A keeper with a small garden wants to house one or two small rabbits or guinea pigs outdoors all year. The product is a two-level rabbit hutch: a boarded sleeping house raised above ground, with meshed running space. The animals need a dry place to sleep, room to stand upright and a safe way between levels. The keeper must reach every part by hand from the front, and clear soiled litter from the front without dismantling anything. Urine must not soak into the floors.

The hutch stands free on level ground against a low fence, in rain, sun and frost. It is sold as a flat kit, put together at home by two people with a hand screwdriver. The maker is a joinery shop that works planed softwood in jigs and has no metal pressing of its own.

| Target or limit | Value |
|---|---|
| Yearly volume | 5,000 |
| Overall size, roof included | at most 1750 x 600 x 1050 mm (length, depth, height) |
| Mass | at most 25 kg |
| Flat floor, all levels together | at least 0.65 m² |
| Headroom | 480 mm over one running floor, 330 mm in the house |
| Live load on any floor or the way up | 4 kg |
| Way up | at most 35° steep, at least 140 mm wide |
| Animals' entrance to the house | at least 180 x 150 mm |
| Keeper's openings | at least 250 x 230 mm clear; doors swing 90° or more |
| Holes in the enclosure | at most 15 mm |
| Effort to clear one floor with 2 kg of litter | under 30 N |
| Roof overhang past outer walls | at least 20 mm |
| Sleeping floor | dry in driven rain |

---

## What the animals and the weather ask for

A 4 kg animal weighs 39 N. I size each floor and the way up for 50 N at the worst point, and take the same 50 N as a push on a door. Hops and wet timber need further margin. Timber also moves: I allow about 2% across the grain on boarded walls.

## Where the floors go

| Choice | Option | Result at the brief's limits |
|---|---|---|
| Layout | House beside one run, nothing below the house | With length and depth used up, two floors reach about 0.655 m², which leaves no margin on the floor target |
| | House over one full-height run | Fits at about 1,020 mm high, but the way up pierces the upper floor, so that floor cannot draw out whole |
| | **House over a low run, tall run beside** | Three whole floors; the way up enters through the wall between the bays |
| Floor | Bare timber | Soaks up urine |
| | Plain 2 mm plastic pan | As a 391 mm wide strip spanning 654 mm it sees 50 × 654/4 ÷ 261 = 31 MPa, near yield |
| | **Pan in a wooden frame with two slats** | Free span about 175 mm, 8 MPa by the same sum |
| Way up | Ramp standing on the run's floor | Must be lifted out before cleaning |
| | **Fixed ramp ending above the floor** | The tray passes beneath |
| Run ridge | Front to back | One slope drains against the house wall |
| | **Left to right** | Water leaves at front and back |

Both bays are 700 mm wide between 20 mm posts, and the carcass is 455 mm deep. The house ridge runs front to back, so its right eave drips onto the run roof about 50 mm beyond the joint with the wall.

## Trays that slide under everything

Each tray is 696 x 439 x 32 mm and slides through a 34 mm slot below the front frame, with 3 mm a side along the cross rails. Runners carry it; their 30° front ends lift a tray that comes back low. Kickers hold the house tray down as it is drawn.

Two 76 x 7.5 mm slats carry the pan. With 50 N at the middle of one, stress is 50 × 407/4 ÷ (76 × 7.5²/6) = 7 MPa. They sit between the finger recesses: a recess is 12 mm deep and a slat mortise 8 mm, too much together for a 16 mm front.

The pan's rim floats in grooves with 2 mm to spare at each side. Over 30 K the 674 mm rim grows about 674 × 0.00015 × 30 = 3 mm, within the 4 mm available.

## A ramp with the tray beneath it

The ramp drops 302 mm at 30° along the back of the tall run. Its top is screwed into a housing in the middle wall's rail. Its foot stands on a steel angle on the back rail, 21 mm above the tray. At midspan, 50 N gives 50 × 523/4 ÷ (156 × 12²/6) = 1.7 MPa. Six cleats give footing.

The foot can bear as far as 40 mm out from the rail. Doubled for a hop, 50 N there bends the angle with 100 × 40 = 4,000 N mm. At 2 mm thick it would see 200 MPa and could yield; at 3 mm it sees 4,000 ÷ (30 × 3²/6) = 89 MPa. Its upright leg is 40 mm high, on a 98 mm rail, so that its screws sit 25 mm above where it presses. The worse one takes 4,000/25 × 24.5/19 = 206 N, against about 410 N of short-term hold. A 20 mm leg would leave 9 mm and ask 573 N.

## Doors that still open when wet

The doors are 300 x 254 mm (two) and 300 x 480 mm, with 2.8 mm gaps that also take the hinge leaves. A door has 60 mm of cross-grain timber in its width; 3% swelling is 1.8 mm. A strip behind each mullion stops the door inward.

A barrel bolt frees its keeper after 12 mm of a 15 mm throw, leaving 3 mm for a swollen door. Its knob hangs in a notch, so it needs no spring.

## Walls and roofs that can move

Lapped 7 mm boards stand on each other in grooves. Below the gables, only the lowest board of each wall section is glued. The tallest side wall has 385 mm of boards and 9 mm of room above, or 2.3%.

Roofs are 9 mm plywood under felt at 15°. Screws through exposed felt would each be a leak, so the caps are screwed from beneath, and the battens under the decks are screwed to the top rails from inside. A cap alone would only cover its ridge, so it needs two beads of roofing mastic, not yet in the model.

Driven rain would blow through a meshed house door, so 9 mm plywood fills that door; the mesh behind it keeps teeth off. The run's back is mesh right beside the house entrance. Rain at 45° that comes in under its top rail, at 590 mm, falls to the entrance's sill, at 398 mm, within 192 mm. A plywood guard screens the first 231 mm from the house wall.

## Materials and processes at 5,000 a year

| Pieces | Material | Process and its demands |
|---|---|---|
| Posts, stiles, rails, rafters | spruce | Planed, crosscut, routed and drilled in jigs, painted; few sections, round-ended mortises hidden by tenon shoulders |
| Wall boards | spruce | Edges rebated, ends sawn, painted; one 70 mm cover for most |
| Runners, kickers, cleats, battens | spruce | Sawn strip, glued and nailed |
| Tray frames | spruce | Sawn, routed and drilled; straight grooves |
| Ridge caps and blocks | spruce | Profiled or sawn; one cap section for both roofs |
| Ramp, roof decks, door panel, run guard | plywood | Sawn and drilled; stock thickness |
| Roof covering | roofing felt | Cut, folded under three edges, stapled; notched corners |
| Pans | polypropylene | Formed from 2 mm sheet; 10° draft, round corners |

Bought parts are 12.7 mm welded mesh in 1 mm wire, loose-pin butt hinges, stainless barrel bolts, the foot angle, screws, brads, staples and a tube of roofing mastic.

## From flat panels to a standing hutch

1. The shop glues up three end panels and five front and back frames, staples the mesh and hangs the doors. It also builds the trays, ramp and felted slopes.
2. The owner screws the house frames between the left and middle panels.
3. The run frames go onto the middle posts. Those screws lean 8° so that the driver clears the mesh. The guard would bar the driver, so it is screwed over the run's back only now. The right panel follows.
4. The ramp goes in; its foot screw is driven from below with the carcass on its back.
5. Each pair of slopes gets its mastic, is screwed to its cap on the ground, lifted on and screwed from inside: run first, then house.
6. The trays slide in.

## Check against the brief

| Target | Verdict |
|---|---|
| 5,000 a year | Not shown: hours per hutch, jig capacity and a source for 15,000 formed pans have to be worked out before release |
| Size | Met: 1557 x 531 x 925 mm |
| Mass | Met by estimate: 22.0 kg, as the nominal 22 kg; to be weighed |
| Floor | Met: 3 × 639 × 376 mm = 0.72 m² flat |
| Headroom | Met in the house, 376 mm, and in the tall run beside the ramp, 542 mm; missed under the ramp |
| 4 kg load | To be tested; sums are low for the timber and the foot angle, whose worse screw takes half its hold in a hop; the ramp's twist isn't worked out |
| Way up | Met: 30°, 156 mm wide |
| House entrance | Met: 205 x 170 mm above the tray rim |
| Keeper's openings | Met: 291 x 259 mm at the smaller doors, past the stop strip and hinge leaves; all swing at least 160° |
| Holes | Met with trays in: 11.7 mm in the mesh; missed with a tray out, 74 mm under the low front rails or 34 mm under the house front: the house entrance must get a shutter, and the house tray's slot a flap |
| Clearing effort | To be tested for sliding, (1.2 + 2) kg × 9.81 × 0.5 = 16 N; just missed when a tray is lifted out, 31 N |
| Overhang | Met: 23 mm at the house gables, more elsewhere |
| Dry sleeping floor | Missed: the house door and the run's back beside the entrance are boarded, but driven rain can still enter round that door, above the house tray's front and where the run roof meets the house wall, or through the run's front mesh |
| Rain and frost | Not shown: spruce posts stand on the ground on end grain, and polypropylene can turn brittle in frost; feet and a pan grade must be chosen before release |
| Urine | Met on the floors: one-piece plastic pans, 13 mm deep |
| Reach from the front | Litter: met, all trays draw out; far back corners: not shown, 577 mm from the door opening, to be checked against a small keeper's arm |
| Home assembly | To be tried: 50 screws, all in pilot holes |

Weak spots:

- **Rain.** The house door has open 2.8 mm gaps round it, the house tray has 2 mm open above its front, and the run roof meets the house wall without flashing. Driven rain can enter at all three. Flatter than about 40°, it also crosses the 220 mm from the run's front to the entrance.
- **Air.** With its door boarded, the house breathes only through the animals' entrance.
- **Ramp foot.** Wet timber takes part of the screws' margin of two. This needs a test first, with the rail damp. A hop on the ramp's free edge, 170 mm from the rail, also twists it with 100 × 130 = 13,000 N mm; its top and foot screws have to be worked out for that before release.
- **Trays.** None has an outward stop. The low trays have no kickers, so a hand must carry them beyond about 185 mm.
- **Tipping.** About 22.0 × 9.81 × 0.22 = 47 N m tips the hutch, and nothing ties it to a wall. Children must not climb on it or hang on its doors.

Still to be done, and not yet in the model that follows. Items 1 to 4 and 6 hold up its release, and so does a no to item 5:

1. Hold the back posts down with bought ground anchors; work out their pull for a child hanging on an open door and for a gale, and a hold for paving.
2. Give the house tray a hand-released outward stop, as it can drop 390 mm onto a foot. Give its slot a flap and the house entrance a shutter.
3. Add the caps' mastic, lay felt over the joint between the run roof and the house wall, cover the gaps round the house door and above the house tray's front, screen the entrance from the run's front, and spray-test; air holes have to be worked out.
4. Slim the trays to 1.0 kg, so that (1.0 + 2) × 9.81 = 29 N; recheck their strength and weigh one damp, as 30 N allows only 1.06 kg.
5. Ask the buyer whether full headroom beside the ramp alone will do.
6. Work out the ramp's screws for twist, choose feet and a pan grade, and settle hours per hutch, jig capacity and a source for the pans.

design.py (build123d, millimetres) builds the pieces and their assembly, and ends with product, the parts list, where each made piece names the folder of its shop programs. Its other words: bodies: what moves as one, the first standing still; joins: how the copies of a body hold; joints: a tree, each at 0 in the pose drawn; after: joints that move first; stops: copies that meet at the end of a range; order: each copy with the way it comes from, and how far; show: about six seconds of the product at work; comes_out: pulls right out; carries: the load of its use; yearly: how many are made in a year; spec: the ratings, loads, sizes and flows of such a product; turn: leaves its place by turning. Part 1 of 2:

FILE: design.py
"""Two-level rabbit hutch: a boarded house over a low run, a tall run beside it, three doors and three trays."""
from math import ceil, copysign, cos, radians, tan

from build123d import *


# Timber and its joints
POST_W, POST_T, STILE_W, RAIL_W, FRAME_T, EASE = 30, 20, 32, 30, 16, 1
BOARD_T, COVER, LAP, REVEAL = 7, 70, 6, 4  # shiplap boards
TENON, TENON_T, MORTISE = 15, 7.5, 15.5
SLOT = TENON_T + 0.2  # mortises and grooves: a glued fit on a tenon, and 0.7 of play on a wall board
SHOULDER, RELIEF, NIP = 4, 2.75, 0.6  # a tenon's edges are cut back, so that its rail covers the mortise's round ends
OPEN = -NIP  # a mortise that runs out at the end of its stile
GROOVE, TIE_GROOVE, END_SEAT = 8, 5, 7.5  # grooves beside and under the boards, and how far a board's end enters
HEAD, EAVE_HEAD, TOP_SEAT = 12, 14, 5  # boards stand on each other and swell up into the deeper groove above them
SWELL = 3  # room under the gable boards that are glued into the rafters

# Countersunk wood screws: 3.5 in the woodwork and behind the foot bracket, 2.5 in the other hardware
SCREW_D, CLEAR, SINK, PILOT = 3.5, 4, 7, 2.3
FINE_D, FINE_CLEAR, FINE_SINK, FINE_PILOT = 2.5, 2.7, 5, 1.7
LATCH_L, FOOT_L, HINGE_L, CAP_L, SHORT_L, ROOF_L, PANEL_L, RAIL_L = 12, 16, 16, 20, 25, 30, 40, 50
TIP, DRILL_POINT = 0.7, 118  # pilot holes go so far past the screw's tip
BRAD_D, BRAD_L, LONG_BRAD_L = 1.2, 20, 30  # 18 gauge brads

# Carcass
BAY, DEPTH, HOUSE_H, RUN_H, SLOPE = 700, 455, 800, 621, 15
TAN, COS = tan(radians(SLOPE)), cos(radians(SLOPE))
STEP, SPAN, CROSS = BAY + POST_T, BAY - 2 * STILE_W, DEPTH - 2 * POST_W
LOW_Z, SILL_Z, EAVE_Z, GABLE_Z = 30, 368, HOUSE_H - RAIL_W, 562  # undersides of the cross rails
RAIL_SCREW, EAVE_SCREW = RAIL_W / 2, 20  # above a cross rail's underside
HOUSE_PEAK, RUN_PEAK = HOUSE_H + (BAY / 2 + POST_T) * TAN, RUN_H + DEPTH / 2 * TAN
LOW_SCREWS, HOUSE_SCREWS, RUN_SCREWS, END_SCREWS = (142, 320), (480, 702), (204, 524), (142, 497)  # heights
LEAN, LEAN_OUT = tan(radians(8)), 2  # the run's screws lean outward, so that a driver clears the mesh

# Doors and their hardware
DOOR_W, DOOR_H, TALL_DOOR_H = 300, 254, 480
DOOR_SHOULDER = 11  # the bolt's lower screws pass under the tenon
HINGE_H, HINGE_IN, KNUCKLE_D, PIN_OUT = 40, 65, 4.4, 2
LEAF_T, LEAF_W, LEAF_GAP, PIN_D, HINGE_HOLE = 1.2, 16, 0.4, 2, 12  # the leaves lie in the door's gap
GAP = 2 * LEAF_T + LEAF_GAP
STOP_L, STOP_W, STOP_T, STOP_X = 200, 26, 14, -3  # each door shuts on a strip behind its mullion
STOP_SCREWS = [(along, -6.5) for along in (-70, 70)]
PLATE_W, PLATE_H, PLATE_T, KEEPER_W, KEEPER_X, LATCH_DOWN = 30, 28, 1.2, 11, -9.5, 17
PLATE_HOLES = [(x, z) for x in (7.5, 22.5) for z in (-9.5, 9.5)]
KEEPER_HOLES = [(KEEPER_X, z) for _, z in PLATE_HOLES[:2]]
BOLT_OUT, BOLT_D, THROW, BOLT_PLAY, KEEPER_PLAY = 4, 5, 15, 0.1, 0.7
BOLT_TIP = KEEPER_X - KEEPER_W / 2 - 1  # shot, it stands just past its keeper; drawn, it clears it when the door has swollen
CASE_WINDOWS = ((3, 6.5), (17, 23))  # between the bridges that guide it
KNOB_X, KNOB_R, KNOB_D, STEM_D, KNOB_DROP = 11.5, 13.5, 5, 2.5, 75

# Trays
TRAY_W, TRAY_D, TRAY_H, TRAY_T, TRAY_PLAY, HEADROOM, LOW_TRAY = 696, DEPTH - FRAME_T, 32, 16, 3, 2, 40
TRAY_SIDE, TRAY_INSIDE = BAY / 2 - TRAY_PLAY - TRAY_T / 2, TRAY_D - 2 * TRAY_T
GRIP_X, GRIP_L, GRIP_H, GRIP_DEEP = 190, 60, 15, 12  # finger recesses
HOOK_D, HOOK_UP, HOOK_ANGLE = 14, 3.4, 14  # their upper wall is undercut for the fingertips
BUMPER_H, BUMPER_T = 10, 4  # the lower edge of a tray's back meets the back rail, the rest clears the mesh
SLAT_W, SLAT_X, SLAT_Z = 76, 112, 4.5  # two slats carry the pan's floor
PAN_T, PAN_R, PAN_LIP, PAN_DRAFT, PAN_PLAY = 2, 18, 2.5, 10, 2
RIM_Z, RIM_SLOT, RIM_LAP, END_RIM = 25, 3, 6, 5  # the pan's rim lies in a groove in each side bar, with room to expand
PAN_Z, SIDE_RIM = SLAT_Z + TENON_T, PAN_PLAY + RIM_LAP
RUNNER_W, RUNNER_H, RUNNER_L, RUNNER_BRADS, LEAD_IN = 16, 8, 408, (-160, 0, 160), 30  # the front end is a ramp
RUNNER_Y = FRAME_T + 0.5  # they start right behind the front rails
BRAD_Z, STAGGER = 3, 5  # their brads pass under the boards' groove, and miss those from the other side
KICKER_W, KICKER_H, KICKER_L, KICKER_BRADS = 22, 10, 158, (-45, 55)  # keep the house tray level as it is drawn

# Frames
TRAY_SLOT, OPENING_H, TALL_OPENING_H = TRAY_H + HEADROOM, DOOR_H + 2 * GAP, TALL_DOOR_H + 2 * GAP
FRONT_Z = LOW_TRAY + TRAY_SLOT
LOW_TOP, RUN_TOP = FRONT_Z + RAIL_W + OPENING_H, FRONT_Z + RAIL_W + TALL_OPENING_H
HIGH_TRAY = LOW_TOP + RAIL_W  # its runners are level with the rail that it crosses
HOUSE_Z = HIGH_TRAY + TRAY_SLOT
TIE_Z = HOUSE_Z + RAIL_W + OPENING_H
MULLION_X = SPAN - DOOR_W - 2 * GAP - RAIL_W
BACK_Z, WIDE_W = 35, 98  # the wide rail carries the ramp's foot
WAIST_Z = 376  # the house back is boarded and gabled above this rail
JAMB_X, LINTEL_Z = 160, 596  # the way into the house is framed by a jamb and a lintel
WALL_Z, SIDE_Z, REAR_Z = (z + RAIL_W - GROOVE for z in (HOUSE_Z, SILL_Z, WAIST_Z))  # each wall's first board
ATTIC_Z, UPPER_Z = (z + RAIL_W - TIE_GROOVE for z in (TIE_Z, LINTEL_Z))
GABLE_COVER = 67
WALL_GABLE_T, WALL_SCREW_X, WALL_SCREW_Z = 25, 110, LINTEL_Z + 18

# Half-inch welded mesh
MESH_PITCH, WIRE, MESH_T, MESH_LAP = 12.7, 1, 1.8, 9
MESH_SINK, MESH_REBATE = 3, 14  # the end sheets and their staples lie in a rebate, out of the trays' way
DOOR_MESH_Z = RAIL_W - 4  # a door's sheet laps its rails further, so that the corner staples enter the tenons
STAPLE_L, CROWN, STAPLE_WIRE, STAPLE_W = 13, 5.7, 1, 1.25  # type 90 narrow-crown staples
STAPLE_STEP = 5  # meshes from one to the next

# Ramp
RAMP_L, RAMP_W, RAMP_T, RAMP_SLOPE = 625, 156, 12, 30
CLEAT_W, CLEAT_H, FIRST_CLEAT, CLEAT_STEP, CLEATS = 18, 10, 31, 115, 6
RAMP_SCREWS = [(14, 30), (14, RAMP_W - 30)]
HEEL = RAMP_L - RAMP_T / tan(radians(RAMP_SLOPE))  # from here on its foot is cut level
BRACKET_W, BRACKET_H, BRACKET_T, BRACKET_XS, BRACKET_Z = 30, 40, 3, (5.5, 24.5), 28  # a black stock angle on the back rail
BRACKET_L, TOE_Y, TOE_L = 40, -30, 10  # the foot stands on its level leg, and one screw holds it down
FOOT_GAP = POST_W - FRAME_T  # between the ramp and that rail

# Roofs: every screw is driven from inside, so that felt and caps stay whole
DECK_T, FELT_T, FELT_TURN, RIDGE_GAP = 9, 2, 18, 1  # plywood under the felt
FOLD_R, TURN_FLAT = FELT_T, FELT_TURN - FELT_T  # the felt is cut from the roll and folded under its deck
FLAP_IN, FLAP_GAP = 0.3, 4  # its corners are notched instead of doubled over
FELT_CROWN, FELT_STAPLE_L, FELT_STAPLE_STEP = 10.6, 8, 120  # type 140 staples in the turn-under
WALL_GAP, TONGUE_L, NOTCH_R = (POST_T - BOARD_T) / 2, 199, 3.5  # the run roof is notched round the posts to reach the boards
HOUSE_DECK, RUN_DECK = (432, 497), (264, 746)  # down the slope, along the ridge
BATTEN_L, BATTEN_W, BATTEN_H, BATTEN_BRADS = 400, 18, 21, (-120, 120)  # under each slope, inside its top rail
BATTEN_SCREWS, BATTEN_DROP = (-160, 160), 14  # through the batten into that rail
HOUSE_REACH, RUN_REACH = BAY / 2, DEPTH / 2 - FRAME_T  # from the ridge to that rail
CAP_SCREW, HOUSE_ROWS, RUN_ROWS = 14, (-190, 0, 190), (-310, 0, 310)  # up through the decks into the caps
WAFER_D, WAFER_T = 9, 1.2  # the flat heads of these screws
CAP_W, CAP_T, BLOCK_T, BLOCK_W, BLOCK_H = 56, 13.5, 15, 44, 28
ROOF_T, CAP_END, CAP_TO_WALL = DECK_T + FELT_T, FELT_T + BLOCK_T, FELT_T + WALL_GAP - 0.5
RUN_MIDDLE = FELT_T + RUN_DECK[1] / 2  # of the run roof, from the middle posts

# Rain boards of the decks' plywood: a panel fills the house door, a guard screens the run's back beside the way into the house
PANEL_PLAY = SLOT - TENON_T  # a glued fit
GUARD_X, GUARD_Z, GUARD_W, GUARD_H, GUARD_L = 1 - STILE_W, 388, 230, 224, 20  # from the first stile's inner edge and the floor
GUARD_RAIL, GUARD_STILE = [(49, 214), (189, 214)], [(11, 14)]  # its screws into the top rail and into that stile

LEFT, RIGHT, FRONT, BACK, DOWN, UP = (-1, 0, 0), (1, 0, 0), (0, -1, 0), (0, 1, 0), (0, 0, -1), (0, 0, 1)
LOW, MID, HIGH = Align.MIN, Align.CENTER, Align.MAX


# Features
def facing(at, way):
    return Plane(at, z_dir=way).location


def pilot(at, way, depth, d=PILOT):
    with Locations(facing(at, way)):
        Hole(d / 2, depth)


def countersunk(at, way, d=CLEAR, head=SINK):
    with Locations(facing(at, way)):
        CounterSinkHole(d / 2, head / 2, counter_sink_angle=90)


def block(x, y, z, mode=Mode.ADD):
    """A box between two values on each axis."""
    with Locations((min(x), min(y), min(z))):
        Box(*(abs(b - a) for a, b in (x, y, z)), align=LOW, mode=mode)


def slot(edge, start, end, depth, aside=0, width=SLOT):
    """A routed groove or mortise along the x axis of a plane; its round ends lie beyond start and end."""
    with BuildSketch(edge) as outline, Locations(((start + end) / 2, aside)):
        SlotCenterToCenter(end - start, width)
    extrude(outline.sketch, -depth, mode=Mode.SUBTRACT)


def cheeks(corners, thick):
    """Thins an outline in x and z to a tenon."""
    for side in (thick, -thick):
        with BuildSketch(Plane.XZ.offset(side)) as outline:
            Polygon(*corners, align=None)
        extrude(outline.sketch, thick - TENON_T / 2, dir=(0, side, 0), mode=Mode.SUBTRACT)


def edge_shoulder(root, out, way, depth):
    """Cuts back the edge of a tenon that faces that way; the corner is relieved for the cutter."""
    with BuildSketch(Plane(root, (out, 0, 0), (0, -out * way[2], 0))) as outline:
        Rectangle(TENON, depth, align=(LOW, HIGH))
        with Locations((RELIEF, -depth)):
            Circle(RELIEF)
    extrude(outline.sketch, TENON_T, both=True, mode=Mode.SUBTRACT)


def slope_off(peak):
    """Cuts both roof slopes down from a peak on the z axis."""
    for side in (TAN, -TAN):
        split(bisect_by=Plane((0, 0, peak), z_dir=(side, 0, 1)), keep=Keep.BOTTOM)


# Kinds of member
def stile(foot, top, slots, pilots=(), sunk=(), width=STILE_W, thick=FRAME_T, sloped=False):
    """An upright with its outer edge on x = 0; heights are given from the floor."""
    with BuildPart() as p:
        with BuildSketch():
            RectangleRounded(width, thick, EASE, align=(LOW, MID))
        extrude(amount=top - foot + sloped * width)
        if sloped:
            split(bisect_by=Plane((0, 0, top - foot), z_dir=(-TAN, 0, 1)), keep=Keep.BOTTOM)
        for span in slots:
            slot(Plane((width, 0, -foot), UP, RIGHT), *span)
        for (x, y, z), *hole in pilots:
            pilot((x, y, z - foot), *hole)
        for (x, y, z), way in sunk:
            countersunk((x, y, z - foot), way)
    return p.part


def rail(length, upper=(), lower=(), pilots=(), width=RAIL_W, thick=FRAME_T, flush=None, shoulder=SHOULDER):
    """A member with a tenon beyond each shoulder, x = 0 and x = length; a flush edge lies at the ends of its stiles."""
    with BuildPart() as p:
        with BuildSketch(Plane.YZ.offset(-TENON)):
            RectangleRounded(thick, width, EASE, align=(MID, LOW))
        extrude(amount=length + 2 * TENON)
        for x in (-TENON, length):
            cheeks([(x, 0), (x + TENON, 0), (x + TENON, width), (x, width)], thick)
        for z, way, spans in ((width, UP, upper), (0, DOWN, lower)):
            for span in spans:
                slot(Plane((0, 0, z), RIGHT, way), *span)
            for x, out in ((0, -1), (length, 1)):
                if way != flush and not any(start < x < end for start, end, _ in spans):
                    edge_shoulder((x, 0, z), out, way, shoulder)
        for hole in pilots:
            pilot(*hole)
    return p.part


def rafter(run, thick):
    """Runs down its slope from the peak, with plumb ends and a grooved lower edge."""
    shoulder, end, lean = run / COS, (run + TENON) / COS, RAIL_W * TAN
    with BuildPart() as p:
        with BuildSketch(Plane.YZ.offset(-lean)):
            RectangleRounded(thick, RAIL_W, EASE, align=(MID, HIGH))
        extrude(amount=end + 3 * lean)
        split(bisect_by=Plane((0, 0, 0), z_dir=(1, 0, TAN)), keep=Keep.TOP)
        split(bisect_by=Plane((end, 0, 0), z_dir=(1, 0, TAN)), keep=Keep.BOTTOM)
        cheeks([(shoulder, 0), (end + lean, 0), (end + lean, -RAIL_W), (shoulder + lean, -RAIL_W)], thick)
        slot(Plane((0, 0, -RAIL_W), RIGHT, DOWN), 0, end + lean, GROOVE)
    return p.part


def board(opening, width=COVER + LAP, lap=LAP, tongue=True, peak=None, thick=BOARD_T):
    """A shiplap board, weather side to -y; the top board of a wall is ripped to width, a gable's is sloped."""
    ends = (-opening / 2 - END_SEAT, opening / 2 + END_SEAT)
    with BuildPart() as p:
        block(ends, (-thick / 2, thick / 2), (0, width))
        if lap:
            block(ends, (0, thick), (0, lap), Mode.SUBTRACT)
        if tongue:
            block(ends, (-thick, 0), (width - LAP - REVEAL, width), Mode.SUBTRACT)
        if peak:
            slope_off(peak)
    return p.part


def top_board(opening, foot, rail_z): return board(opening, rail_z + TOP_SEAT - foot, tongue=False)
def mortise(z, below=SHOULDER, above=SHOULDER, width=RAIL_W): return [(z + below + NIP, z + width - above - NIP, MORTISE)]
def grooved(length, depth=GROOVE): return [(-TENON, length + TENON, depth)]
def boarded(x, depth): return mortise(x, GROOVE) + [(-TENON, x + END_SEAT, depth)]
def edge_pilots(heights): return [((0, 0, z), LEFT, PANEL_L - POST_T + TIP) for z in heights]
def leaning(x, side): return [((x, side * LEAN_OUT, z), (1, side * LEAN, 0)) for z in RUN_SCREWS]
def hinge_heights(sill, door_h): return sill + HINGE_IN, sill + door_h - HINGE_IN
def under_rafter(peak, seat=END_SEAT): return peak - (RAIL_W - seat) / COS


def batten_pilots(middle, y, z):
    return [((middle + x, y, z - BATTEN_DROP), (0, y, 0), ROOF_L - BATTEN_W + TIP) for x in BATTEN_SCREWS]


def hinge_pilots(x, way, sill, door_h):
    return [((x, 0, z + dz), way, HINGE_L - LEAF_T + TIP, FINE_PILOT)
            for z in hinge_heights(sill, door_h) for dz in (-HINGE_HOLE, HINGE_HOLE)]


# End panels
TALL_RAILS = (LOW_Z + RAIL_SCREW, SILL_Z + RAIL_SCREW, EAVE_Z + EAVE_SCREW)  # heights of the cross rails' screws
SHORT_RAILS = (LOW_Z + RAIL_SCREW, GABLE_Z + RAIL_SCREW)


def post(top, rails, slots, side, screws, pilots=()):
    """Screws pass through its edge into the cross rails, and through the face on one side into the frames."""
    sunk = [((0, 0, z), LEFT) for z in rails] + [((FRAME_T / 2, side * POST_T / 2, z), (0, side, 0)) for z in screws]
    pilots = [((FRAME_T / 2 - LEAN_OUT + STILE_W * LEAN, side * POST_T / 2, z), (-LEAN, side, 0), RAIL_L - STILE_W + TIP)
              for z in pilots]
    return stile(0, top, mortise(LOW_Z) + slots, pilots, sunk, POST_W, POST_T)


def mesh_rebate(side, top):
    return [(LOW_Z + RAIL_W - MESH_REBATE, top + MESH_REBATE, MESH_REBATE, side * ((POST_T + SLOT) / 2 - MESH_SINK))]


def tall_post(side, slots, boards_from, pilots=()):
    slots = slots + mortise(EAVE_Z, EAVE_HEAD, OPEN) + [(boards_from, EAVE_Z + EAVE_HEAD, GROOVE)]
    return post(HOUSE_H, TALL_RAILS, slots, side, LOW_SCREWS + HOUSE_SCREWS, pilots)


def left_post(side): return tall_post(side, mortise(SILL_Z, above=GROOVE) + mesh_rebate(side, SILL_Z), SIDE_Z)


def short_post(side):
    slots = mortise(GABLE_Z, above=OPEN, width=RUN_H - GABLE_Z) + mesh_rebate(side, GABLE_Z)
    return post(RUN_H, SHORT_RAILS, slots, side, END_SCREWS)


def cross_rail(screw=RAIL_SCREW, rebate=None, **features):
    """Its screws pass clear through the tenons and bite in the full section behind them."""
    with BuildPart() as p:
        add(rail(CROSS, thick=POST_T, **features))
        for shoulder, way in ((0, LEFT), (CROSS, RIGHT)):
            pilot((shoulder + way[0] * TENON, 0, screw), way, TENON, CLEAR)
            with Locations(facing((shoulder, 0, screw), way)):
                CounterSinkHole(PILOT / 2, CLEAR / 2, RAIL_L - POST_W + TIP, DRILL_POINT)
        if rebate:
            block((0, CROSS), (POST_T / 2 - MESH_SINK, POST_T / 2), rebate, Mode.SUBTRACT)
    return p.part


def make_left_front_post(): return left_post(1)
def make_left_back_post(): return left_post(-1)
def make_middle_back_post(): return tall_post(1, mortise(SILL_Z) + mortise(LINTEL_Z, above=TIE_GROOVE), UPPER_Z, RUN_SCREWS)
def make_right_front_post(): return short_post(-1)
def make_right_back_post(): return short_post(1)
def make_cross_rail(): return cross_rail(rebate=(RAIL_W - MESH_REBATE, RAIL_W))
def make_middle_cross_rail(): return cross_rail()
def make_grooved_cross_rail(): return cross_rail(rebate=(0, MESH_REBATE), upper=grooved(CROSS))
def make_lintel_rail(): return rail(CROSS, grooved(CROSS, TIE_GROOVE), boarded(JAMB_X, HEAD), LINTEL_PILOTS, thick=POST_T)
def make_jamb(): return rail(LINTEL_Z - SILL_Z - RAIL_W, grooved(LINTEL_Z - SILL_Z - RAIL_W))
def make_side_board(): return board(CROSS)
def make_side_top_board(): return top_board(CROSS, SIDE_Z + 5 * COVER, EAVE_Z)
def make_short_board(): return board(JAMB_X)
def make_short_top_board(): return top_board(JAMB_X, SIDE_Z + 2 * COVER, LINTEL_Z)
def make_lintel_board(): return board(CROSS, SIDE_Z + 4 * COVER + LAP - UPPER_Z, lap=0)
def make_run_rafter(): return rafter(CROSS / 2, POST_T)


def make_middle_front_post():
    return tall_post(-1, mortise(SILL_Z, above=GROOVE) + mortise(LINTEL_Z, HEAD, TIE_GROOVE), SIDE_Z, RUN_SCREWS)


def make_eave_rail():
    pilots = batten_pilots(CROSS / 2, POST_T / 2, HOUSE_PEAK - HOUSE_REACH * TAN - EAVE_Z)
    return cross_rail(EAVE_SCREW, lower=grooved(CROSS, EAVE_HEAD), pilots=pilots, flush=UP)


def make_run_gable_board():
    return board(CROSS, lap=0, tongue=False, peak=under_rafter(RUN_PEAK) - RUN_ATTIC_Z, thick=TENON_T)


RUN_ATTIC_Z, WALL_GABLE_Z = GABLE_Z + RAIL_W - GROOVE + SWELL, RUN_PEAK - FELT_T / COS
LINTEL_PILOTS = [((CROSS / 2 + x, -POST_T / 2, WALL_SCREW_Z - LINTEL_Z), FRONT, PANEL_L - WALL_GABLE_T + TIP)
                 for x in (-WALL_SCREW_X, WALL_SCREW_X)]
RAMP_SEAT = Pos(CROSS - RAMP_W, POST_T / 2, RAIL_W) * Rot(0, 0, -90) * Rot(0, RAMP_SLOPE, 0)  # on the sill rail


def make_sill_rail():
    with BuildPart() as p:
        add(cross_rail(upper=boarded(JAMB_X, GROOVE)))
        with Locations(RAMP_SEAT):  # a sloping housing for the ramp
            block((-POST_T, 2 * POST_T), (-0.5, RAMP_W + 2 * TENON), (0, RAMP_T), Mode.SUBTRACT)
            for x, y in RAMP_SCREWS:
                pilot((x, y, 0), UP, SHORT_L - RAMP_T + TIP)
    return p.part

def bar(length, width, height):
    with BuildPart() as p:
        with BuildSketch(Plane.YZ):
            RectangleRounded(width, height, EASE, align=(MID, LOW))
        extrude(amount=length / 2, both=True)
    return p.part


def guide(length, width, height):
    """A strip that a tray rides on or under, with a ramp at its front end."""
    with BuildPart() as p:
        add(bar(length, width, height))
        split(bisect_by=Plane((-length / 2, 0, 0), z_dir=(-tan(radians(LEAD_IN)), 0, 1)), keep=Keep.BOTTOM)
    return p.part


def make_runner(): return guide(RUNNER_L, RUNNER_W, RUNNER_H)
def make_kicker(): return guide(KICKER_L, KICKER_W, KICKER_H)


def make_wall_gable():  # screwed to the lintel rail; the run roof lies on it at the house wall
    with BuildPart() as p:
        Box(CROSS - 1, WALL_GABLE_T, WALL_GABLE_Z - LINTEL_Z, align=(MID, HIGH, HIGH))
        slope_off(0)
        for x in (-WALL_SCREW_X, WALL_SCREW_X):
            countersunk((x, -WALL_GABLE_T, WALL_SCREW_Z - WALL_GABLE_Z), FRONT)
    return p.part


# Front and back frames
DOORWAY = mortise(MULLION_X)
FRONT_SILL, HOUSE_SILL = FRONT_Z + RAIL_W + GAP, HOUSE_Z + RAIL_W + GAP  # undersides of the doors


def house_stile(foot, slots, boards_from, pilots):
    top = HOUSE_H + POST_T * TAN
    rafter_z = top + STILE_W * TAN - RAIL_W / COS
    return stile(foot, top, slots + [(rafter_z, top + STILE_W, MORTISE), (boards_from, top, GROOVE)], pilots, sloped=True)


def front_stile(top_rail, pilots=(), sunk=()):
    return stile(FRONT_Z, top_rail + RAIL_W, mortise(FRONT_Z, OPEN) + mortise(top_rail, above=OPEN), pilots, sunk)


def run_back_stile(pilots=(), sunk=()):
    return stile(BACK_Z, RUN_TOP + RAIL_W, mortise(BACK_Z, OPEN, width=WIDE_W) + mortise(RUN_TOP, above=OPEN), pilots, sunk)


def guard_pilots(screws, x, z):
    return [((GUARD_X + sx + x, FRAME_T / 2, GUARD_Z + sz - z), BACK, GUARD_L - DECK_T + TIP) for sx, sz in screws]


def run_top_rail(side, lower=(), pilots=()):
    pilots = [*pilots, *batten_pilots(RUN_MIDDLE - STILE_W, side * FRAME_T / 2, RUN_PEAK - RUN_REACH * TAN - RUN_TOP)]
    return rail(SPAN, lower=lower, pilots=pilots, flush=UP)

def mullion(door_h, latch_z, upper=()):
    pilots = [((GAP + latch_z + z, -FRAME_T / 2, -x - GAP), FRONT, LATCH_L - PLATE_T + TIP, FINE_PILOT) for x, z in KEEPER_HOLES]
    pilots += [((GAP + door_h - DOOR_H / 2 + along, FRAME_T / 2, -STOP_X - across - GAP), BACK, SHORT_L - STOP_T + TIP)
               for along, across in STOP_SCREWS]
    return rail(door_h + 2 * GAP, upper, pilots=pilots)


def make_house_sill(): return rail(SPAN, boarded(MULLION_X, GROOVE), flush=DOWN)
def make_house_tie(): return rail(SPAN, grooved(SPAN, TIE_GROOVE), boarded(MULLION_X, HEAD))
def make_house_mullion(): return mullion(DOOR_H, DOOR_H / 2, grooved(OPENING_H))
def make_house_rafter(): return rafter(SPAN / 2, FRAME_T)
def make_front_board(): return board(MULLION_X)
def make_front_top_board(): return top_board(MULLION_X, WALL_Z + 3 * COVER, TIE_Z)
def make_gable_board(): return board(SPAN, GABLE_COVER + LAP, lap=0, peak=under_rafter(HOUSE_PEAK, TOP_SEAT) - ATTIC_Z)
def make_low_stile(): return front_stile(LOW_TOP, edge_pilots(LOW_SCREWS))
def make_low_hinge_stile(): return front_stile(LOW_TOP, edge_pilots(LOW_SCREWS) + hinge_pilots(STILE_W, RIGHT, FRONT_SILL, DOOR_H))
def make_front_rail(): return rail(SPAN, DOORWAY, flush=DOWN)
def make_low_mullion(): return mullion(DOOR_H, DOOR_H - LATCH_DOWN)
def make_run_stile(): return front_stile(RUN_TOP, sunk=leaning(STILE_W, -1))
def make_run_hinge_stile(): return front_stile(RUN_TOP, edge_pilots(END_SCREWS) + hinge_pilots(STILE_W, RIGHT, FRONT_SILL, TALL_DOOR_H))
def make_run_mullion(): return mullion(TALL_DOOR_H, TALL_DOOR_H - LATCH_DOWN)
def make_run_front_top_rail(): return run_top_rail(1, DOORWAY)
def make_run_back_top_rail(): return run_top_rail(-1, pilots=guard_pilots(GUARD_RAIL, 0, RUN_TOP))
def make_back_rail(): return rail(SPAN, flush=DOWN)
def make_waist_rail(): return rail(SPAN, grooved(SPAN))
def make_back_tie(): return rail(SPAN, grooved(SPAN, TIE_GROOVE), grooved(SPAN, HEAD))
def make_back_board(): return board(SPAN)
def make_back_top_board(): return top_board(SPAN, REAR_Z + 4 * COVER, TIE_Z)
def make_run_back_stile(): return run_back_stile(guard_pilots(GUARD_STILE, STILE_W, 0), leaning(STILE_W, 1))
def make_run_end_stile(): return run_back_stile(edge_pilots(END_SCREWS))


def make_house_stile():
    return house_stile(HOUSE_Z, mortise(HOUSE_Z, OPEN, GROOVE) + mortise(TIE_Z, HEAD, TIE_GROOVE), WALL_Z, edge_pilots(HOUSE_SCREWS))


def make_house_hinge_stile():
    pilots = edge_pilots(HOUSE_SCREWS) + hinge_pilots(STILE_W, RIGHT, HOUSE_SILL, DOOR_H)
    return house_stile(HOUSE_Z, mortise(HOUSE_Z, OPEN) + mortise(TIE_Z, above=TIE_GROOVE), ATTIC_Z, pilots)


def make_back_stile():
    slots = mortise(BACK_Z, OPEN) + mortise(WAIST_Z, above=GROOVE) + mortise(TIE_Z, HEAD, TIE_GROOVE)
    return house_stile(BACK_Z, slots, REAR_Z, edge_pilots(LOW_SCREWS + HOUSE_SCREWS))


def make_peak_board():
    peak = under_rafter(HOUSE_PEAK) - ATTIC_Z - GABLE_COVER
    return board(2 * ((peak - LAP / 2) / TAN - END_SEAT), lap=LAP + SWELL, tongue=False, peak=peak, thick=TENON_T)


def make_run_base_rail():
    x0, z0 = FOOT.X - STEP - POST_T - STILE_W, FOOT.Z - BACK_Z
    pilots = [((x0 + x, -FRAME_T / 2, z0 + BRACKET_Z), FRONT, FOOT_L - BRACKET_T + TIP) for x in BRACKET_XS]
    return rail(SPAN, pilots=pilots, width=WIDE_W, flush=DOWN)


# Doors
def door_stile(height, pilots):
    return stile(0, height, mortise(0, OPEN, DOOR_SHOULDER) + mortise(height - RAIL_W, DOOR_SHOULDER, OPEN), pilots, width=RAIL_W)


def latch_stile(height, latch_z):
    return door_stile(height, [((x, -FRAME_T / 2, latch_z + z), FRONT, LATCH_L - PLATE_T + TIP, FINE_PILOT) for x, z in PLATE_HOLES])


def make_door_rail(): return rail(DOOR_W - 2 * RAIL_W, flush=DOWN, shoulder=DOOR_SHOULDER)
def make_door_hinge_stile(): return door_stile(DOOR_H, hinge_pilots(0, LEFT, 0, DOOR_H))
def make_tall_door_hinge_stile(): return door_stile(TALL_DOOR_H, hinge_pilots(0, LEFT, 0, TALL_DOOR_H))
def make_house_door_stile(): return latch_stile(DOOR_H, DOOR_H / 2)
def make_low_door_stile(): return latch_stile(DOOR_H, DOOR_H - LATCH_DOWN)
def make_tall_door_stile(): return latch_stile(TALL_DOOR_H, TALL_DOOR_H - LATCH_DOWN)


def make_door_stop():
    with BuildPart() as p:
        add(bar(STOP_L, STOP_W, STOP_T))
        for x, y in STOP_SCREWS:
            countersunk((x, y, STOP_T), UP)
    return p.part


# Rain boards
def make_door_panel():
    with BuildPart() as p:
        Box(DOOR_W - 2 * RAIL_W - PANEL_PLAY, DECK_T, DOOR_H - 2 * RAIL_W - PANEL_PLAY, align=(MID, HIGH, MID))
    return p.part


def make_run_guard():
    with BuildPart() as p:
        Box(GUARD_W, DECK_T, GUARD_H, align=LOW)
        for x, z in GUARD_RAIL + GUARD_STILE:
            countersunk((x, DECK_T, z), BACK)
    return p.part


# Trays
def tray_end(length, face):
    """The front or back of a tray's frame, mortised on its inner face (+y) for the slats."""
    with BuildPart() as p:
        add(bar(length, TRAY_T, TRAY_H))
        for side in (-1, 1):
            slot(Plane((side * SLAT_X, TRAY_T / 2, SLAT_Z + TENON_T / 2), RIGHT, BACK), NIP - SLAT_W / 2, SLAT_W / 2 - NIP, GROOVE)
            countersunk((side * TRAY_SIDE, face, TRAY_H / 2), FRONT)
    return p.part


def make_tray_front():
    reach = (GRIP_L - GRIP_H) / 2
    with BuildPart() as p:
        add(tray_end(TRAY_W, -TRAY_T / 2))
        for x in (-GRIP_X, GRIP_X):
            slot(Plane((x, -TRAY_T / 2, TRAY_H / 2), RIGHT, FRONT), -reach, reach, GRIP_DEEP, width=GRIP_H)
            with BuildSketch(Plane((x, GRIP_DEEP - TRAY_T / 2, TRAY_H / 2 + HOOK_UP), RIGHT, FRONT)):
                SlotCenterToCenter(2 * reach, HOOK_D)
            extrude(amount=GRIP_DEEP, taper=HOOK_ANGLE, mode=Mode.SUBTRACT)
    return p.part


def make_tray_back():
    with BuildPart() as p:
        add(tray_end(BAY - 2 * TRAY_PLAY, BUMPER_T - TRAY_T / 2))
        block((-BAY, BAY), (-TRAY_T, BUMPER_T - TRAY_T / 2), (BUMPER_H, TRAY_H), Mode.SUBTRACT)
    return p.part


def make_tray_side():
    with BuildPart() as p:
        add(bar(TRAY_INSIDE, TRAY_T, TRAY_H))
        block((-TRAY_D, TRAY_D), (TRAY_T / 2 - GROOVE, TRAY_T), (RIM_Z, RIM_Z + RIM_SLOT), Mode.SUBTRACT)
        for side in (-1, 1):
            pilot((side * TRAY_INSIDE / 2, 0, TRAY_H / 2), (side, 0, 0), PANEL_L - TRAY_T + BUMPER_T + TIP)
    return p.part


def make_tray_slat(): return bar(TRAY_INSIDE + 2 * END_SEAT, SLAT_W, TENON_T)


PAN_W, PAN_D = 2 * (TRAY_SIDE - PAN_PLAY) - TRAY_T, TRAY_INSIDE - 2 * END_RIM - PAN_PLAY


def pan_plug(inset):
    """The pan's rim and bowl as a solid, so far inside its outer skin."""
    with BuildPart() as p:
        with BuildSketch(Plane.XY.offset(RIM_Z + inset)):
            Rectangle(PAN_W + 2 * SIDE_RIM, PAN_D + 2 * END_RIM)
        extrude(amount=2 * PAN_T - inset)
        with BuildSketch(Plane.XY.offset(RIM_Z + PAN_T)):
            RectangleRounded(PAN_W - 2 * inset, PAN_D - 2 * inset, PAN_R - inset)
        extrude(amount=PAN_Z + inset - RIM_Z - PAN_T, taper=PAN_DRAFT)
        fillet(p.faces().filter_by(Plane.XY).sort_by(Axis.Z)[1].inner_wires().edges(), PAN_LIP + inset)
        fillet(p.faces().sort_by(Axis.Z)[0].edges(), 4 * PAN_T - inset)
    return p.part


def make_pan():
    with BuildPart() as p:
        add(pan_plug(0))
        add(pan_plug(PAN_T), mode=Mode.SUBTRACT)
    return p.part


# Ramp
RAMP_FOOT = Pos(HEEL, RAMP_W + FOOT_GAP, 0) * Rot(0, -RAMP_SLOPE, 0)  # level with the heel, on the back rail's face


def make_ramp():
    with BuildPart() as p:
        Box(RAMP_L, RAMP_W, RAMP_T, align=LOW)
        split(bisect_by=Plane(RAMP_FOOT), keep=Keep.TOP)
        for x, y in RAMP_SCREWS:
            countersunk((x, y, RAMP_T), UP)
        with Locations(RAMP_FOOT):
            pilot((BRACKET_XS[0], TOE_Y, 0), DOWN, TOE_L - BRACKET_T + TIP, FINE_PILOT)
    return p.part


def make_cleat(): return bar(RAMP_W, CLEAT_W, CLEAT_H)


# Roofs: x runs down the slope from the ridge, y along the ridge
SIDES = [Rot(0, 0, turn) for turn in (0, 180)]
SLOPES = [side * Rot(0, SLOPE, 0) for side in SIDES]
VEE = [(x, -abs(x) * TAN) for x in (-CAP_W / 2, 0, CAP_W / 2)]
CAP_SECTION = VEE + [(x, z + CAP_T / COS) for x, z in VEE[::-1]]
BLOCK_OUTLINE = VEE + [(BLOCK_W / 2, -BLOCK_H), (-BLOCK_W / 2, -BLOCK_H)]
BATTEN_SECTION = [(0, 0), (-BATTEN_W, BATTEN_W * TAN), (-BATTEN_W, -BATTEN_H), (0, -BATTEN_H)]


def deck(size, wall=0, rows=()):
    """On the side of the house wall it is wider, as far down as the post."""
    with BuildPart() as p:
        block((RIDGE_GAP, RIDGE_GAP + size[0]), (-size[1] / 2, size[1] / 2), (0, DECK_T))
        if wall:
            block((RIDGE_GAP, RIDGE_GAP + TONGUE_L), (0, wall * (size[1] / 2 + WALL_GAP)), (0, DECK_T))
            fillet(p.edges().filter_by(Axis.Z).sort_by_distance((TONGUE_L, 0, 0)).filter_by(lambda e: e.center().Y * wall > 0)[0], NOTCH_R)
        for y in rows:
            pilot((CAP_SCREW, y, DECK_T), UP, DECK_T, CLEAR)
    return p.part


def felt_face(size, wall=0):
    """The corners of a felt's weather face, anticlockwise from the ridge; on the side of the house wall it follows the deck's notch."""
    eave, half, tongue = RIDGE_GAP + size[0] - FOLD_R, size[1] / 2 - FOLD_R, RIDGE_GAP + TONGUE_L
    notched = [(RIDGE_GAP, half + WALL_GAP), (tongue, half + WALL_GAP), (tongue, half), (tongue + FLAP_GAP, half), (eave, half)]
    near, far = ([(x, side * y) for x, y in (notched if side == wall else [(RIDGE_GAP, half), (eave, half)])] for side in (-1, 1))
    return near + far[::-1]


def flaps(size, wall=0):
    """Place and length of the flap on each edge but the ridge: x runs along the edge, y inward."""
    corners = [Vector(corner) for corner in felt_face(size, wall)]
    return [(Plane((a + b) / 2, b - a, UP).location, (b - a).length - 2 * FLAP_IN)
            for a, b in zip(corners, corners[1:]) if (b - a).length > FELT_TURN]


def flap(length):
    """It folds down over the deck's edge and back under it, where its ends are mitred."""
    with BuildPart() as p:
        with BuildSketch(Plane.YZ), Locations((TURN_FLAT, DECK_T / 2)):
            RectangleRounded(2 * (FELT_TURN + FELT_T), DECK_T + 2 * FELT_T, FOLD_R + FELT_T)
            RectangleRounded(2 * FELT_TURN, DECK_T, FOLD_R, mode=Mode.SUBTRACT)
        extrude(amount=length / 2, both=True)
        split(bisect_by=Plane.XZ, keep=Keep.TOP)
        with BuildSketch():
            Trapezoid(length, TURN_FLAT, 45, align=(MID, LOW))
        extrude(amount=-FELT_T)
    return p.part


def felt(size, wall=0):
    folded = [place * flap(length) for place, length in flaps(size, wall)]
    with BuildPart() as p:
        with BuildSketch(Plane.XY.offset(DECK_T)):
            Polygon(*felt_face(size, wall), align=None)
        extrude(amount=FELT_T)
        add(folded)
    return p.part


def felt_staples(size, wall=0):
    """One near each end of a turn-under and the rest evenly between, driven flush."""
    places = []
    for place, length in flaps(size, wall):
        run = length - 2 * FELT_TURN
        gaps = ceil(run / FELT_STAPLE_STEP)
        places += [place * facing((run * (k / gaps - 0.5), TURN_FLAT / 2, STAPLE_WIRE - FELT_T), DOWN) for k in range(gaps + 1)]
    return places


def cap(start, end, rows):
    """A chevron that lies on the felt of both slopes and ties them together."""
    with BuildPart() as p:
        with BuildSketch(Plane.XZ.offset(-start)):
            Polygon(*CAP_SECTION, align=None)
        extrude(amount=end - start, dir=BACK)
        with Locations(*[(0, y, -ROOF_T / COS) for y in rows]), Locations(*SLOPES):
            pilot((CAP_SCREW, 0, ROOF_T), DOWN, CAP_L - ROOF_T + TIP)
    return p.part


HOUSE_CAP_END, RUN_CAP_END = HOUSE_DECK[1] / 2 + CAP_END, RUN_DECK[1] / 2 + CAP_END


def make_house_deck(): return deck(HOUSE_DECK, rows=HOUSE_ROWS)
def make_run_deck(): return deck(RUN_DECK, -1, RUN_ROWS)
def make_house_felt(): return felt(HOUSE_DECK)
def make_run_front_felt(): return felt(RUN_DECK, -1)
def make_run_back_felt(): return felt(RUN_DECK, 1)
def make_house_cap(): return cap(-HOUSE_CAP_END, HOUSE_CAP_END, HOUSE_ROWS)
def make_run_cap(): return cap(-RUN_DECK[1] / 2 - CAP_TO_WALL, RUN_CAP_END, RUN_ROWS)


def make_roof_batten():
    with BuildPart() as p:
        with BuildSketch(Plane.XZ):
            Polygon(*BATTEN_SECTION, align=None)
        extrude(amount=BATTEN_L / 2, both=True)
        for y in BATTEN_SCREWS:
            countersunk((-BATTEN_W, y, -BATTEN_DROP), LEFT)
    return p.part


def make_ridge_block():
    with BuildPart() as p:
        with BuildSketch(Plane.XZ):
            Polygon(*BLOCK_OUTLINE, align=None)
        extrude(amount=BLOCK_T)
    return p.part


# Bought parts; screw heads are drawn without their cross recess
def make_screw(length, d=SCREW_D):
    with BuildPart() as p:
        with BuildSketch(Plane.XZ):
            Polygon((0, 0), (0, -length), (0.15, -length), (d / 2, 1.2 * d - length), (d / 2, -d / 2), (d, 0), align=None)
        revolve(axis=Axis.Z)
    return p.part


def make_cap_screw():
    with BuildPart() as p:
        with BuildSketch(Plane.XZ):
            Polygon((0, WAFER_T), (0, -CAP_L), (0.15, -CAP_L), (SCREW_D / 2, 1.2 * SCREW_D - CAP_L), (SCREW_D / 2, 0),
                    (WAFER_D / 2, 0), (WAFER_D / 2, WAFER_T / 2), (SCREW_D / 2, WAFER_T), align=None)
        revolve(axis=Axis.Z)
    return p.part


def make_foot_bracket():
    with BuildPart() as p:
        with BuildSketch(Plane.YZ) as section:
            with BuildLine():
                mid = -BRACKET_T / 2
                FilletPolyline((-BRACKET_L, mid), (mid, mid), (mid, BRACKET_H - BRACKET_T), radius=1.5 * BRACKET_T)
            trace(line_width=BRACKET_T)
        extrude(section.sketch, BRACKET_W, dir=RIGHT)
        fillet(p.edges().filter_by(lambda e: abs(e.length - BRACKET_T) < 0.01), BRACKET_T)
        for x in BRACKET_XS:
            countersunk((x, -BRACKET_T, BRACKET_Z), FRONT)
            countersunk((x, TOE_Y, -BRACKET_T), DOWN, FINE_CLEAR, FINE_SINK)
    return p.part

def make_brad(length):
    with BuildPart() as p:
        Cylinder(BRAD_D / 2, length, align=(MID, MID, HIGH))
    return p.part


def make_staple(crown=CROWN, length=STAPLE_L):
    with BuildPart() as p:
        with Locations((0, 0, STAPLE_WIRE)):
            Box(crown, STAPLE_W, length, align=(MID, MID, HIGH))
        Box(crown - 2 * STAPLE_WIRE, STAPLE_W, length, align=(MID, MID, HIGH), mode=Mode.SUBTRACT)
    return p.part


def wires(opening):
    """Whole pitches that cover an opening and lap its frame."""
    cells = ceil((opening + 2 * MESH_LAP) / MESH_PITCH)
    return [(k - cells / 2) * MESH_PITCH for k in range(cells + 1)]


def make_mesh(width, height):
    """Upright wires lie on the frame (z = 0), level wires are welded over them."""
    xs, ys = wires(width), wires(height)
    upright = Cylinder(WIRE / 2, 2 * ys[-1] + WIRE, rotation=(90, 0, 0))
    level = Cylinder(WIRE / 2, 2 * xs[-1] + WIRE, rotation=(0, 90, 0))
    return Compound([Pos(x, 0, WIRE / 2) * upright for x in xs] + [Pos(0, y, MESH_T - WIRE / 2) * level for y in ys])


def staples(width, height):
    """Each straddles a wire just inside the sheet's edge wire, with its outer leg against it; one stands in each corner."""
    def spread(line):
        cells = len(line) - 1
        count = round(cells / STAPLE_STEP)
        held = [line[round(k * cells / count)] for k in range(count + 1)]
        return [at - copysign((CROWN - WIRE) / 2 - STAPLE_WIRE, at) for at in held]
    xs, ys, inset = wires(width), wires(height), (WIRE + STAPLE_W) / 2
    return ([Pos(x, s * (ys[-1] - inset), WIRE) for s in (-1, 1) for x in spread(xs)]
            + [Pos(s * (xs[-1] - inset), y, MESH_T) * Rot(0, 0, 90) for s in (-1, 1) for y in spread(ys)[1:-1]])


def leaf(side, knuckles):
    """A leaf of the five-knuckle butt hinge, about its pin."""
    pitch = HINGE_H / 5
    with BuildPart() as p:
        block((side * LEAF_GAP / 2, side * GAP / 2), (0, LEAF_W), (-HINGE_H / 2, HINGE_H / 2))
        Cylinder(KNUCKLE_D / 2, HINGE_H)
        with Locations(*[(0, 0, k * pitch) for k in range(-2, 3) if k not in knuckles]):
            Cylinder(KNUCKLE_D / 2 + 0.2, pitch + 0.1, mode=Mode.SUBTRACT)
        Hole(PIN_D / 2 + 0.05)
        for z in (-HINGE_HOLE, HINGE_HOLE):
            countersunk((side * LEAF_GAP / 2, PIN_OUT + FRAME_T / 2, z), (-side, 0, 0), FINE_CLEAR, FINE_SINK)
    return p.part


def make_frame_leaf(): return leaf(1, (-2, 0, 2))
def make_door_leaf(): return leaf(-1, (-1, 1))


def make_hinge_pin():
    with BuildPart() as p:
        Cylinder(PIN_D / 2, HINGE_H)
        with Locations((0, 0, HINGE_H / 2)):
            Cylinder(0.9 * PIN_D, 1, align=(MID, MID, LOW))
    return p.part

def strap(x, width, holes, play, floor):
    """A plate that is pressed up into an arch over the x axis; the bolt's way is open down to floor."""
    bore = BOLT_D / 2 + play
    with BuildPart() as p:
        with BuildSketch(Plane.XZ.offset(-BOLT_OUT)), Locations((x, 0)):
            RectangleRounded(width, PLATE_H, 1.5)
        extrude(amount=PLATE_T)
        for r, foot, mode in ((bore + PLATE_T, BOLT_OUT, Mode.ADD), (bore, floor, Mode.SUBTRACT)):
            with BuildSketch(Plane.YZ.offset(x)):
                Circle(r)
                split(bisect_by=Plane.YZ, keep=Keep.BOTTOM)
                Rectangle(foot, 2 * r, align=(LOW, MID))
            extrude(amount=width / 2, both=True, mode=mode)
        for hx, hz in holes:
            countersunk((hx, BOLT_OUT - PLATE_T, hz), FRONT, FINE_CLEAR, FINE_SINK)
    return p.part


def make_keeper(): return strap(KEEPER_X, KEEPER_W, KEEPER_HOLES, KEEPER_PLAY, BOLT_OUT)


def make_bolt_case():
    face, half = BOLT_OUT - PLATE_T, STEM_D / 2 + 0.05
    notches = [(x, x, turn) for x in (KNOB_X, KNOB_X + THROW) for turn in (KNOB_DROP / 2, KNOB_DROP)]  # the knob rests in them
    with BuildPart() as p:
        add(strap(PLATE_W / 2, PLATE_W, PLATE_HOLES, BOLT_PLAY, face))
        for span in CASE_WINDOWS:
            block(span, (-BOLT_D, face), (-BOLT_D, BOLT_D), Mode.SUBTRACT)
        for start, end, turn in [(KNOB_X, KNOB_X + THROW, 0)] + notches:
            with Locations(Rot(turn, 0, 0)):
                block((start - half, end + half), (-BOLT_D, 0), (-half, half), Mode.SUBTRACT)
    return p.part


def make_bolt():
    with BuildPart() as p:
        with BuildSketch(Plane.YZ.offset(BOLT_TIP)):
            Circle(BOLT_D / 2)
        extrude(amount=PLATE_W - THROW - BOLT_TIP)
        chamfer(p.edges().sort_by(Axis.X)[0], 0.5)
        with Locations(Pos(KNOB_X, 0, 0) * Rot(90 + KNOB_DROP, 0, 0)):
            Cylinder(STEM_D / 2, KNOB_R, align=(MID, MID, LOW))
            with Locations((0, 0, KNOB_R)):
                Sphere(KNOB_D / 2)
    return p.part


# Places. An end panel's x runs from front to back, a frame's from its left stile's inner edge
ENDS = LEFT_END, MIDDLE, RIGHT_END = [Pos(POST_T / 2 + k * STEP, POST_W, 0) * Rot(0, 0, 90) for k in range(3)]
HOUSE_FRONT, HOUSE_BACK, RUN_FRONT, RUN_BACK = [
    Pos(POST_T + STILE_W + x, y, 0) for x in (0, STEP) for y in (FRAME_T / 2, DEPTH - FRAME_T / 2)]
GUARD = RUN_BACK * Pos(GUARD_X, FRAME_T / 2, GUARD_Z)
TURN, FLIP = Rot(0, 0, 180), Pos(0, 0, RAIL_W) * Rot(180, 0, 0)
ABOUT = Pos(CROSS, 0, 0) * TURN  # a cross rail end for end
FRONT_POST, BACK_POST = Pos(-POST_W, 0, 0), Pos(CROSS + POST_W, 0, 0) * TURN
LEFT_STILE, RIGHT_STILE = Pos(-STILE_W, 0, 0), Pos(SPAN + STILE_W, 0, 0) * TURN
MULLION, JAMB = (Pos(x + RAIL_W, 0, RAIL_W) * Rot(0, -90, 0) for x in (MULLION_X, JAMB_X))
RAMP = MIDDLE * Pos(0, 0, SILL_Z) * RAMP_SEAT
FOOT = (RAMP * RAMP_FOOT).position
HOUSE_RIDGE = Pos(POST_T + BAY / 2, DEPTH / 2, HOUSE_PEAK)
RUN_RIDGE = Pos(STEP + POST_T + RUN_MIDDLE, DEPTH / 2, RUN_PEAK) * Rot(0, 0, -90)
ROOFS = ((RUN_RIDGE, RUN_REACH, RUN_ROWS), (HOUSE_RIDGE, HOUSE_REACH, HOUSE_ROWS))
BATTENS = [ridge * side * Pos(reach, 0, -reach * TAN) for ridge, reach, _ in ROOFS for side in SIDES]
FELTS = ((RUN_DECK, -1), (RUN_DECK, 1), (HOUSE_DECK, 0), (HOUSE_DECK, 0))
FELT_STAPLES = [(j, ROOFS[j // 2][0] * SLOPES[j % 2] * at) for j, sheet in enumerate(FELTS) for at in felt_staples(*sheet)]
TRAYS = [Pos(POST_T + BAY / 2 + x, TRAY_D / 2, z) for x, z in ((0, HIGH_TRAY), (0, LOW_TRAY), (STEP, LOW_TRAY))]
LOW_RUNNER, HIGH_RUNNER = (Pos(RUNNER_Y - POST_W + RUNNER_L / 2, 0, z - RUNNER_H) for z in (LOW_TRAY, HIGH_TRAY))
RUNNERS = [(end * level * Pos(0, side * (POST_T + RUNNER_W) / 2, 0), side)
           for end, side, level in ((LEFT_END, -1, LOW_RUNNER), (LEFT_END, -1, HIGH_RUNNER), (MIDDLE, 1, LOW_RUNNER),
                                    (MIDDLE, 1, HIGH_RUNNER), (MIDDLE, -1, LOW_RUNNER), (RIGHT_END, 1, LOW_RUNNER))]
KICKERS = [(end * Pos(JAMB_X / 2, side * (BOARD_T + KICKER_W) / 2, HOUSE_Z + KICKER_H) * Rot(180, 0, 0), side)
           for end, side in ((LEFT_END, -1), (MIDDLE, 1))]
CLEAT_PLACES = [RAMP * Pos(FIRST_CLEAT + k * CLEAT_STEP, RAMP_W / 2, RAMP_T) * Rot(0, 0, 90) for k in range(CLEATS)]
DOORS = [(frame * Pos(SPAN - GAP - DOOR_W, 0, sill), height, latch) for frame, sill, height, latch in (
    (HOUSE_FRONT, HOUSE_SILL, DOOR_H, DOOR_H / 2), (HOUSE_FRONT, FRONT_SILL, DOOR_H, DOOR_H - LATCH_DOWN),
    (RUN_FRONT, FRONT_SILL, TALL_DOOR_H, TALL_DOOR_H - LATCH_DOWN))]
HINGES = [door * Pos(DOOR_W + GAP / 2, -FRAME_T / 2 - PIN_OUT, z) for door, h, _ in DOORS for z in hinge_heights(0, h)]
STOPS = [door * Plane((STOP_X, FRAME_T / 2, h - DOOR_H / 2), UP, BACK).location for door, h, _ in DOORS]
LATCHES = [door * Pos(0, -FRAME_T / 2 - BOLT_OUT, z) for door, _, z in DOORS]


def window(panel, face, x, z):
    """Place and size of an opening, on the panel's face at y = face."""
    return panel * Plane((sum(x) / 2, face, sum(z) / 2), RIGHT, (0, face, 0)).location, (x[1] - x[0], z[1] - z[0])


WINDOWS = {
    "Left mesh-1": window(LEFT_END, MESH_SINK - POST_T / 2, (0, CROSS), (LOW_Z + RAIL_W, SILL_Z)),
    "Right mesh-1": window(RIGHT_END, POST_T / 2 - MESH_SINK, (0, CROSS), (LOW_Z + RAIL_W, GABLE_Z)),
    "Low front mesh-1": window(HOUSE_FRONT, FRAME_T / 2, (0, MULLION_X), (FRONT_Z + RAIL_W, LOW_TOP)),
    "Run front mesh-1": window(RUN_FRONT, FRAME_T / 2, (0, MULLION_X), (FRONT_Z + RAIL_W, RUN_TOP)),
    "Low back mesh-1": window(HOUSE_BACK, -FRAME_T / 2, (0, SPAN), (BACK_Z + RAIL_W, WAIST_Z)),
    "Run back mesh-1": window(RUN_BACK, -FRAME_T / 2, (0, SPAN), (BACK_Z + WIDE_W, RUN_TOP)),
    **{name: window(door, FRAME_T / 2, (RAIL_W, DOOR_W - RAIL_W), (DOOR_MESH_Z, h - DOOR_MESH_Z))
       for name, (door, h, _) in zip(("Door mesh-1", "Door mesh-2", "Tall door mesh-1"), DOORS)}}
STAPLES = [(name, place * at) for name, (place, size) in WINDOWS.items() for at in staples(*size)]


def z_at(z): return Pos(0, 0, z)
def mesh(name): return WINDOWS[name][0] * make_mesh(*WINDOWS[name][1])
def copies(piece, places): return [place * piece for place in places]
def courses(wall, x, z, rows, turn=0): return [wall * Pos(x, 0, z + k * COVER) * Rot(0, 0, turn) for k in rows]


def snipped(name, room):
    """A sheet in its place, with its wires snipped out of that room."""
    place, size = WINDOWS[name]
    return place * Compound([bit for wire in make_mesh(*size).solids() for bit in (Part() + wire - place.inverse() * room).solids()])


def post_screws(end, way, heights):
    return [end * facing((x, way * POST_T / 2, z), (0, way, 0))
            for x in (FRAME_T / 2 - POST_W, CROSS + POST_W - FRAME_T / 2) for z in heights]


if __name__ == "__main__":
    short_screw, panel_screw = make_screw(SHORT_L), make_screw(PANEL_L)
    house_slopes, run_slopes = [HOUSE_RIDGE * s for s in SLOPES], [RUN_RIDGE * s for s in SLOPES]
    house_gables = [HOUSE_RIDGE * Pos(0, side * (DEPTH - FRAME_T) / 2, 0) for side in (-1, 1)]
    run_gable = RUN_RIDGE * Pos(0, BAY + POST_T / 2 - RUN_MIDDLE, 0)
    house_cap, run_cap = HOUSE_RIDGE * z_at(ROOF_T / COS), RUN_RIDGE * z_at(ROOF_T / COS)
    front_bar, hinge_stile = Pos(0, (TRAY_T - TRAY_D) / 2, 0), Pos(DOOR_W, 0, 0) * TURN
    behind_bracket = Pos(FOOT) * Box(BRACKET_W, 4 * MESH_T, BRACKET_H, align=(LOW, MID, LOW))  # the plate lies on bare wood
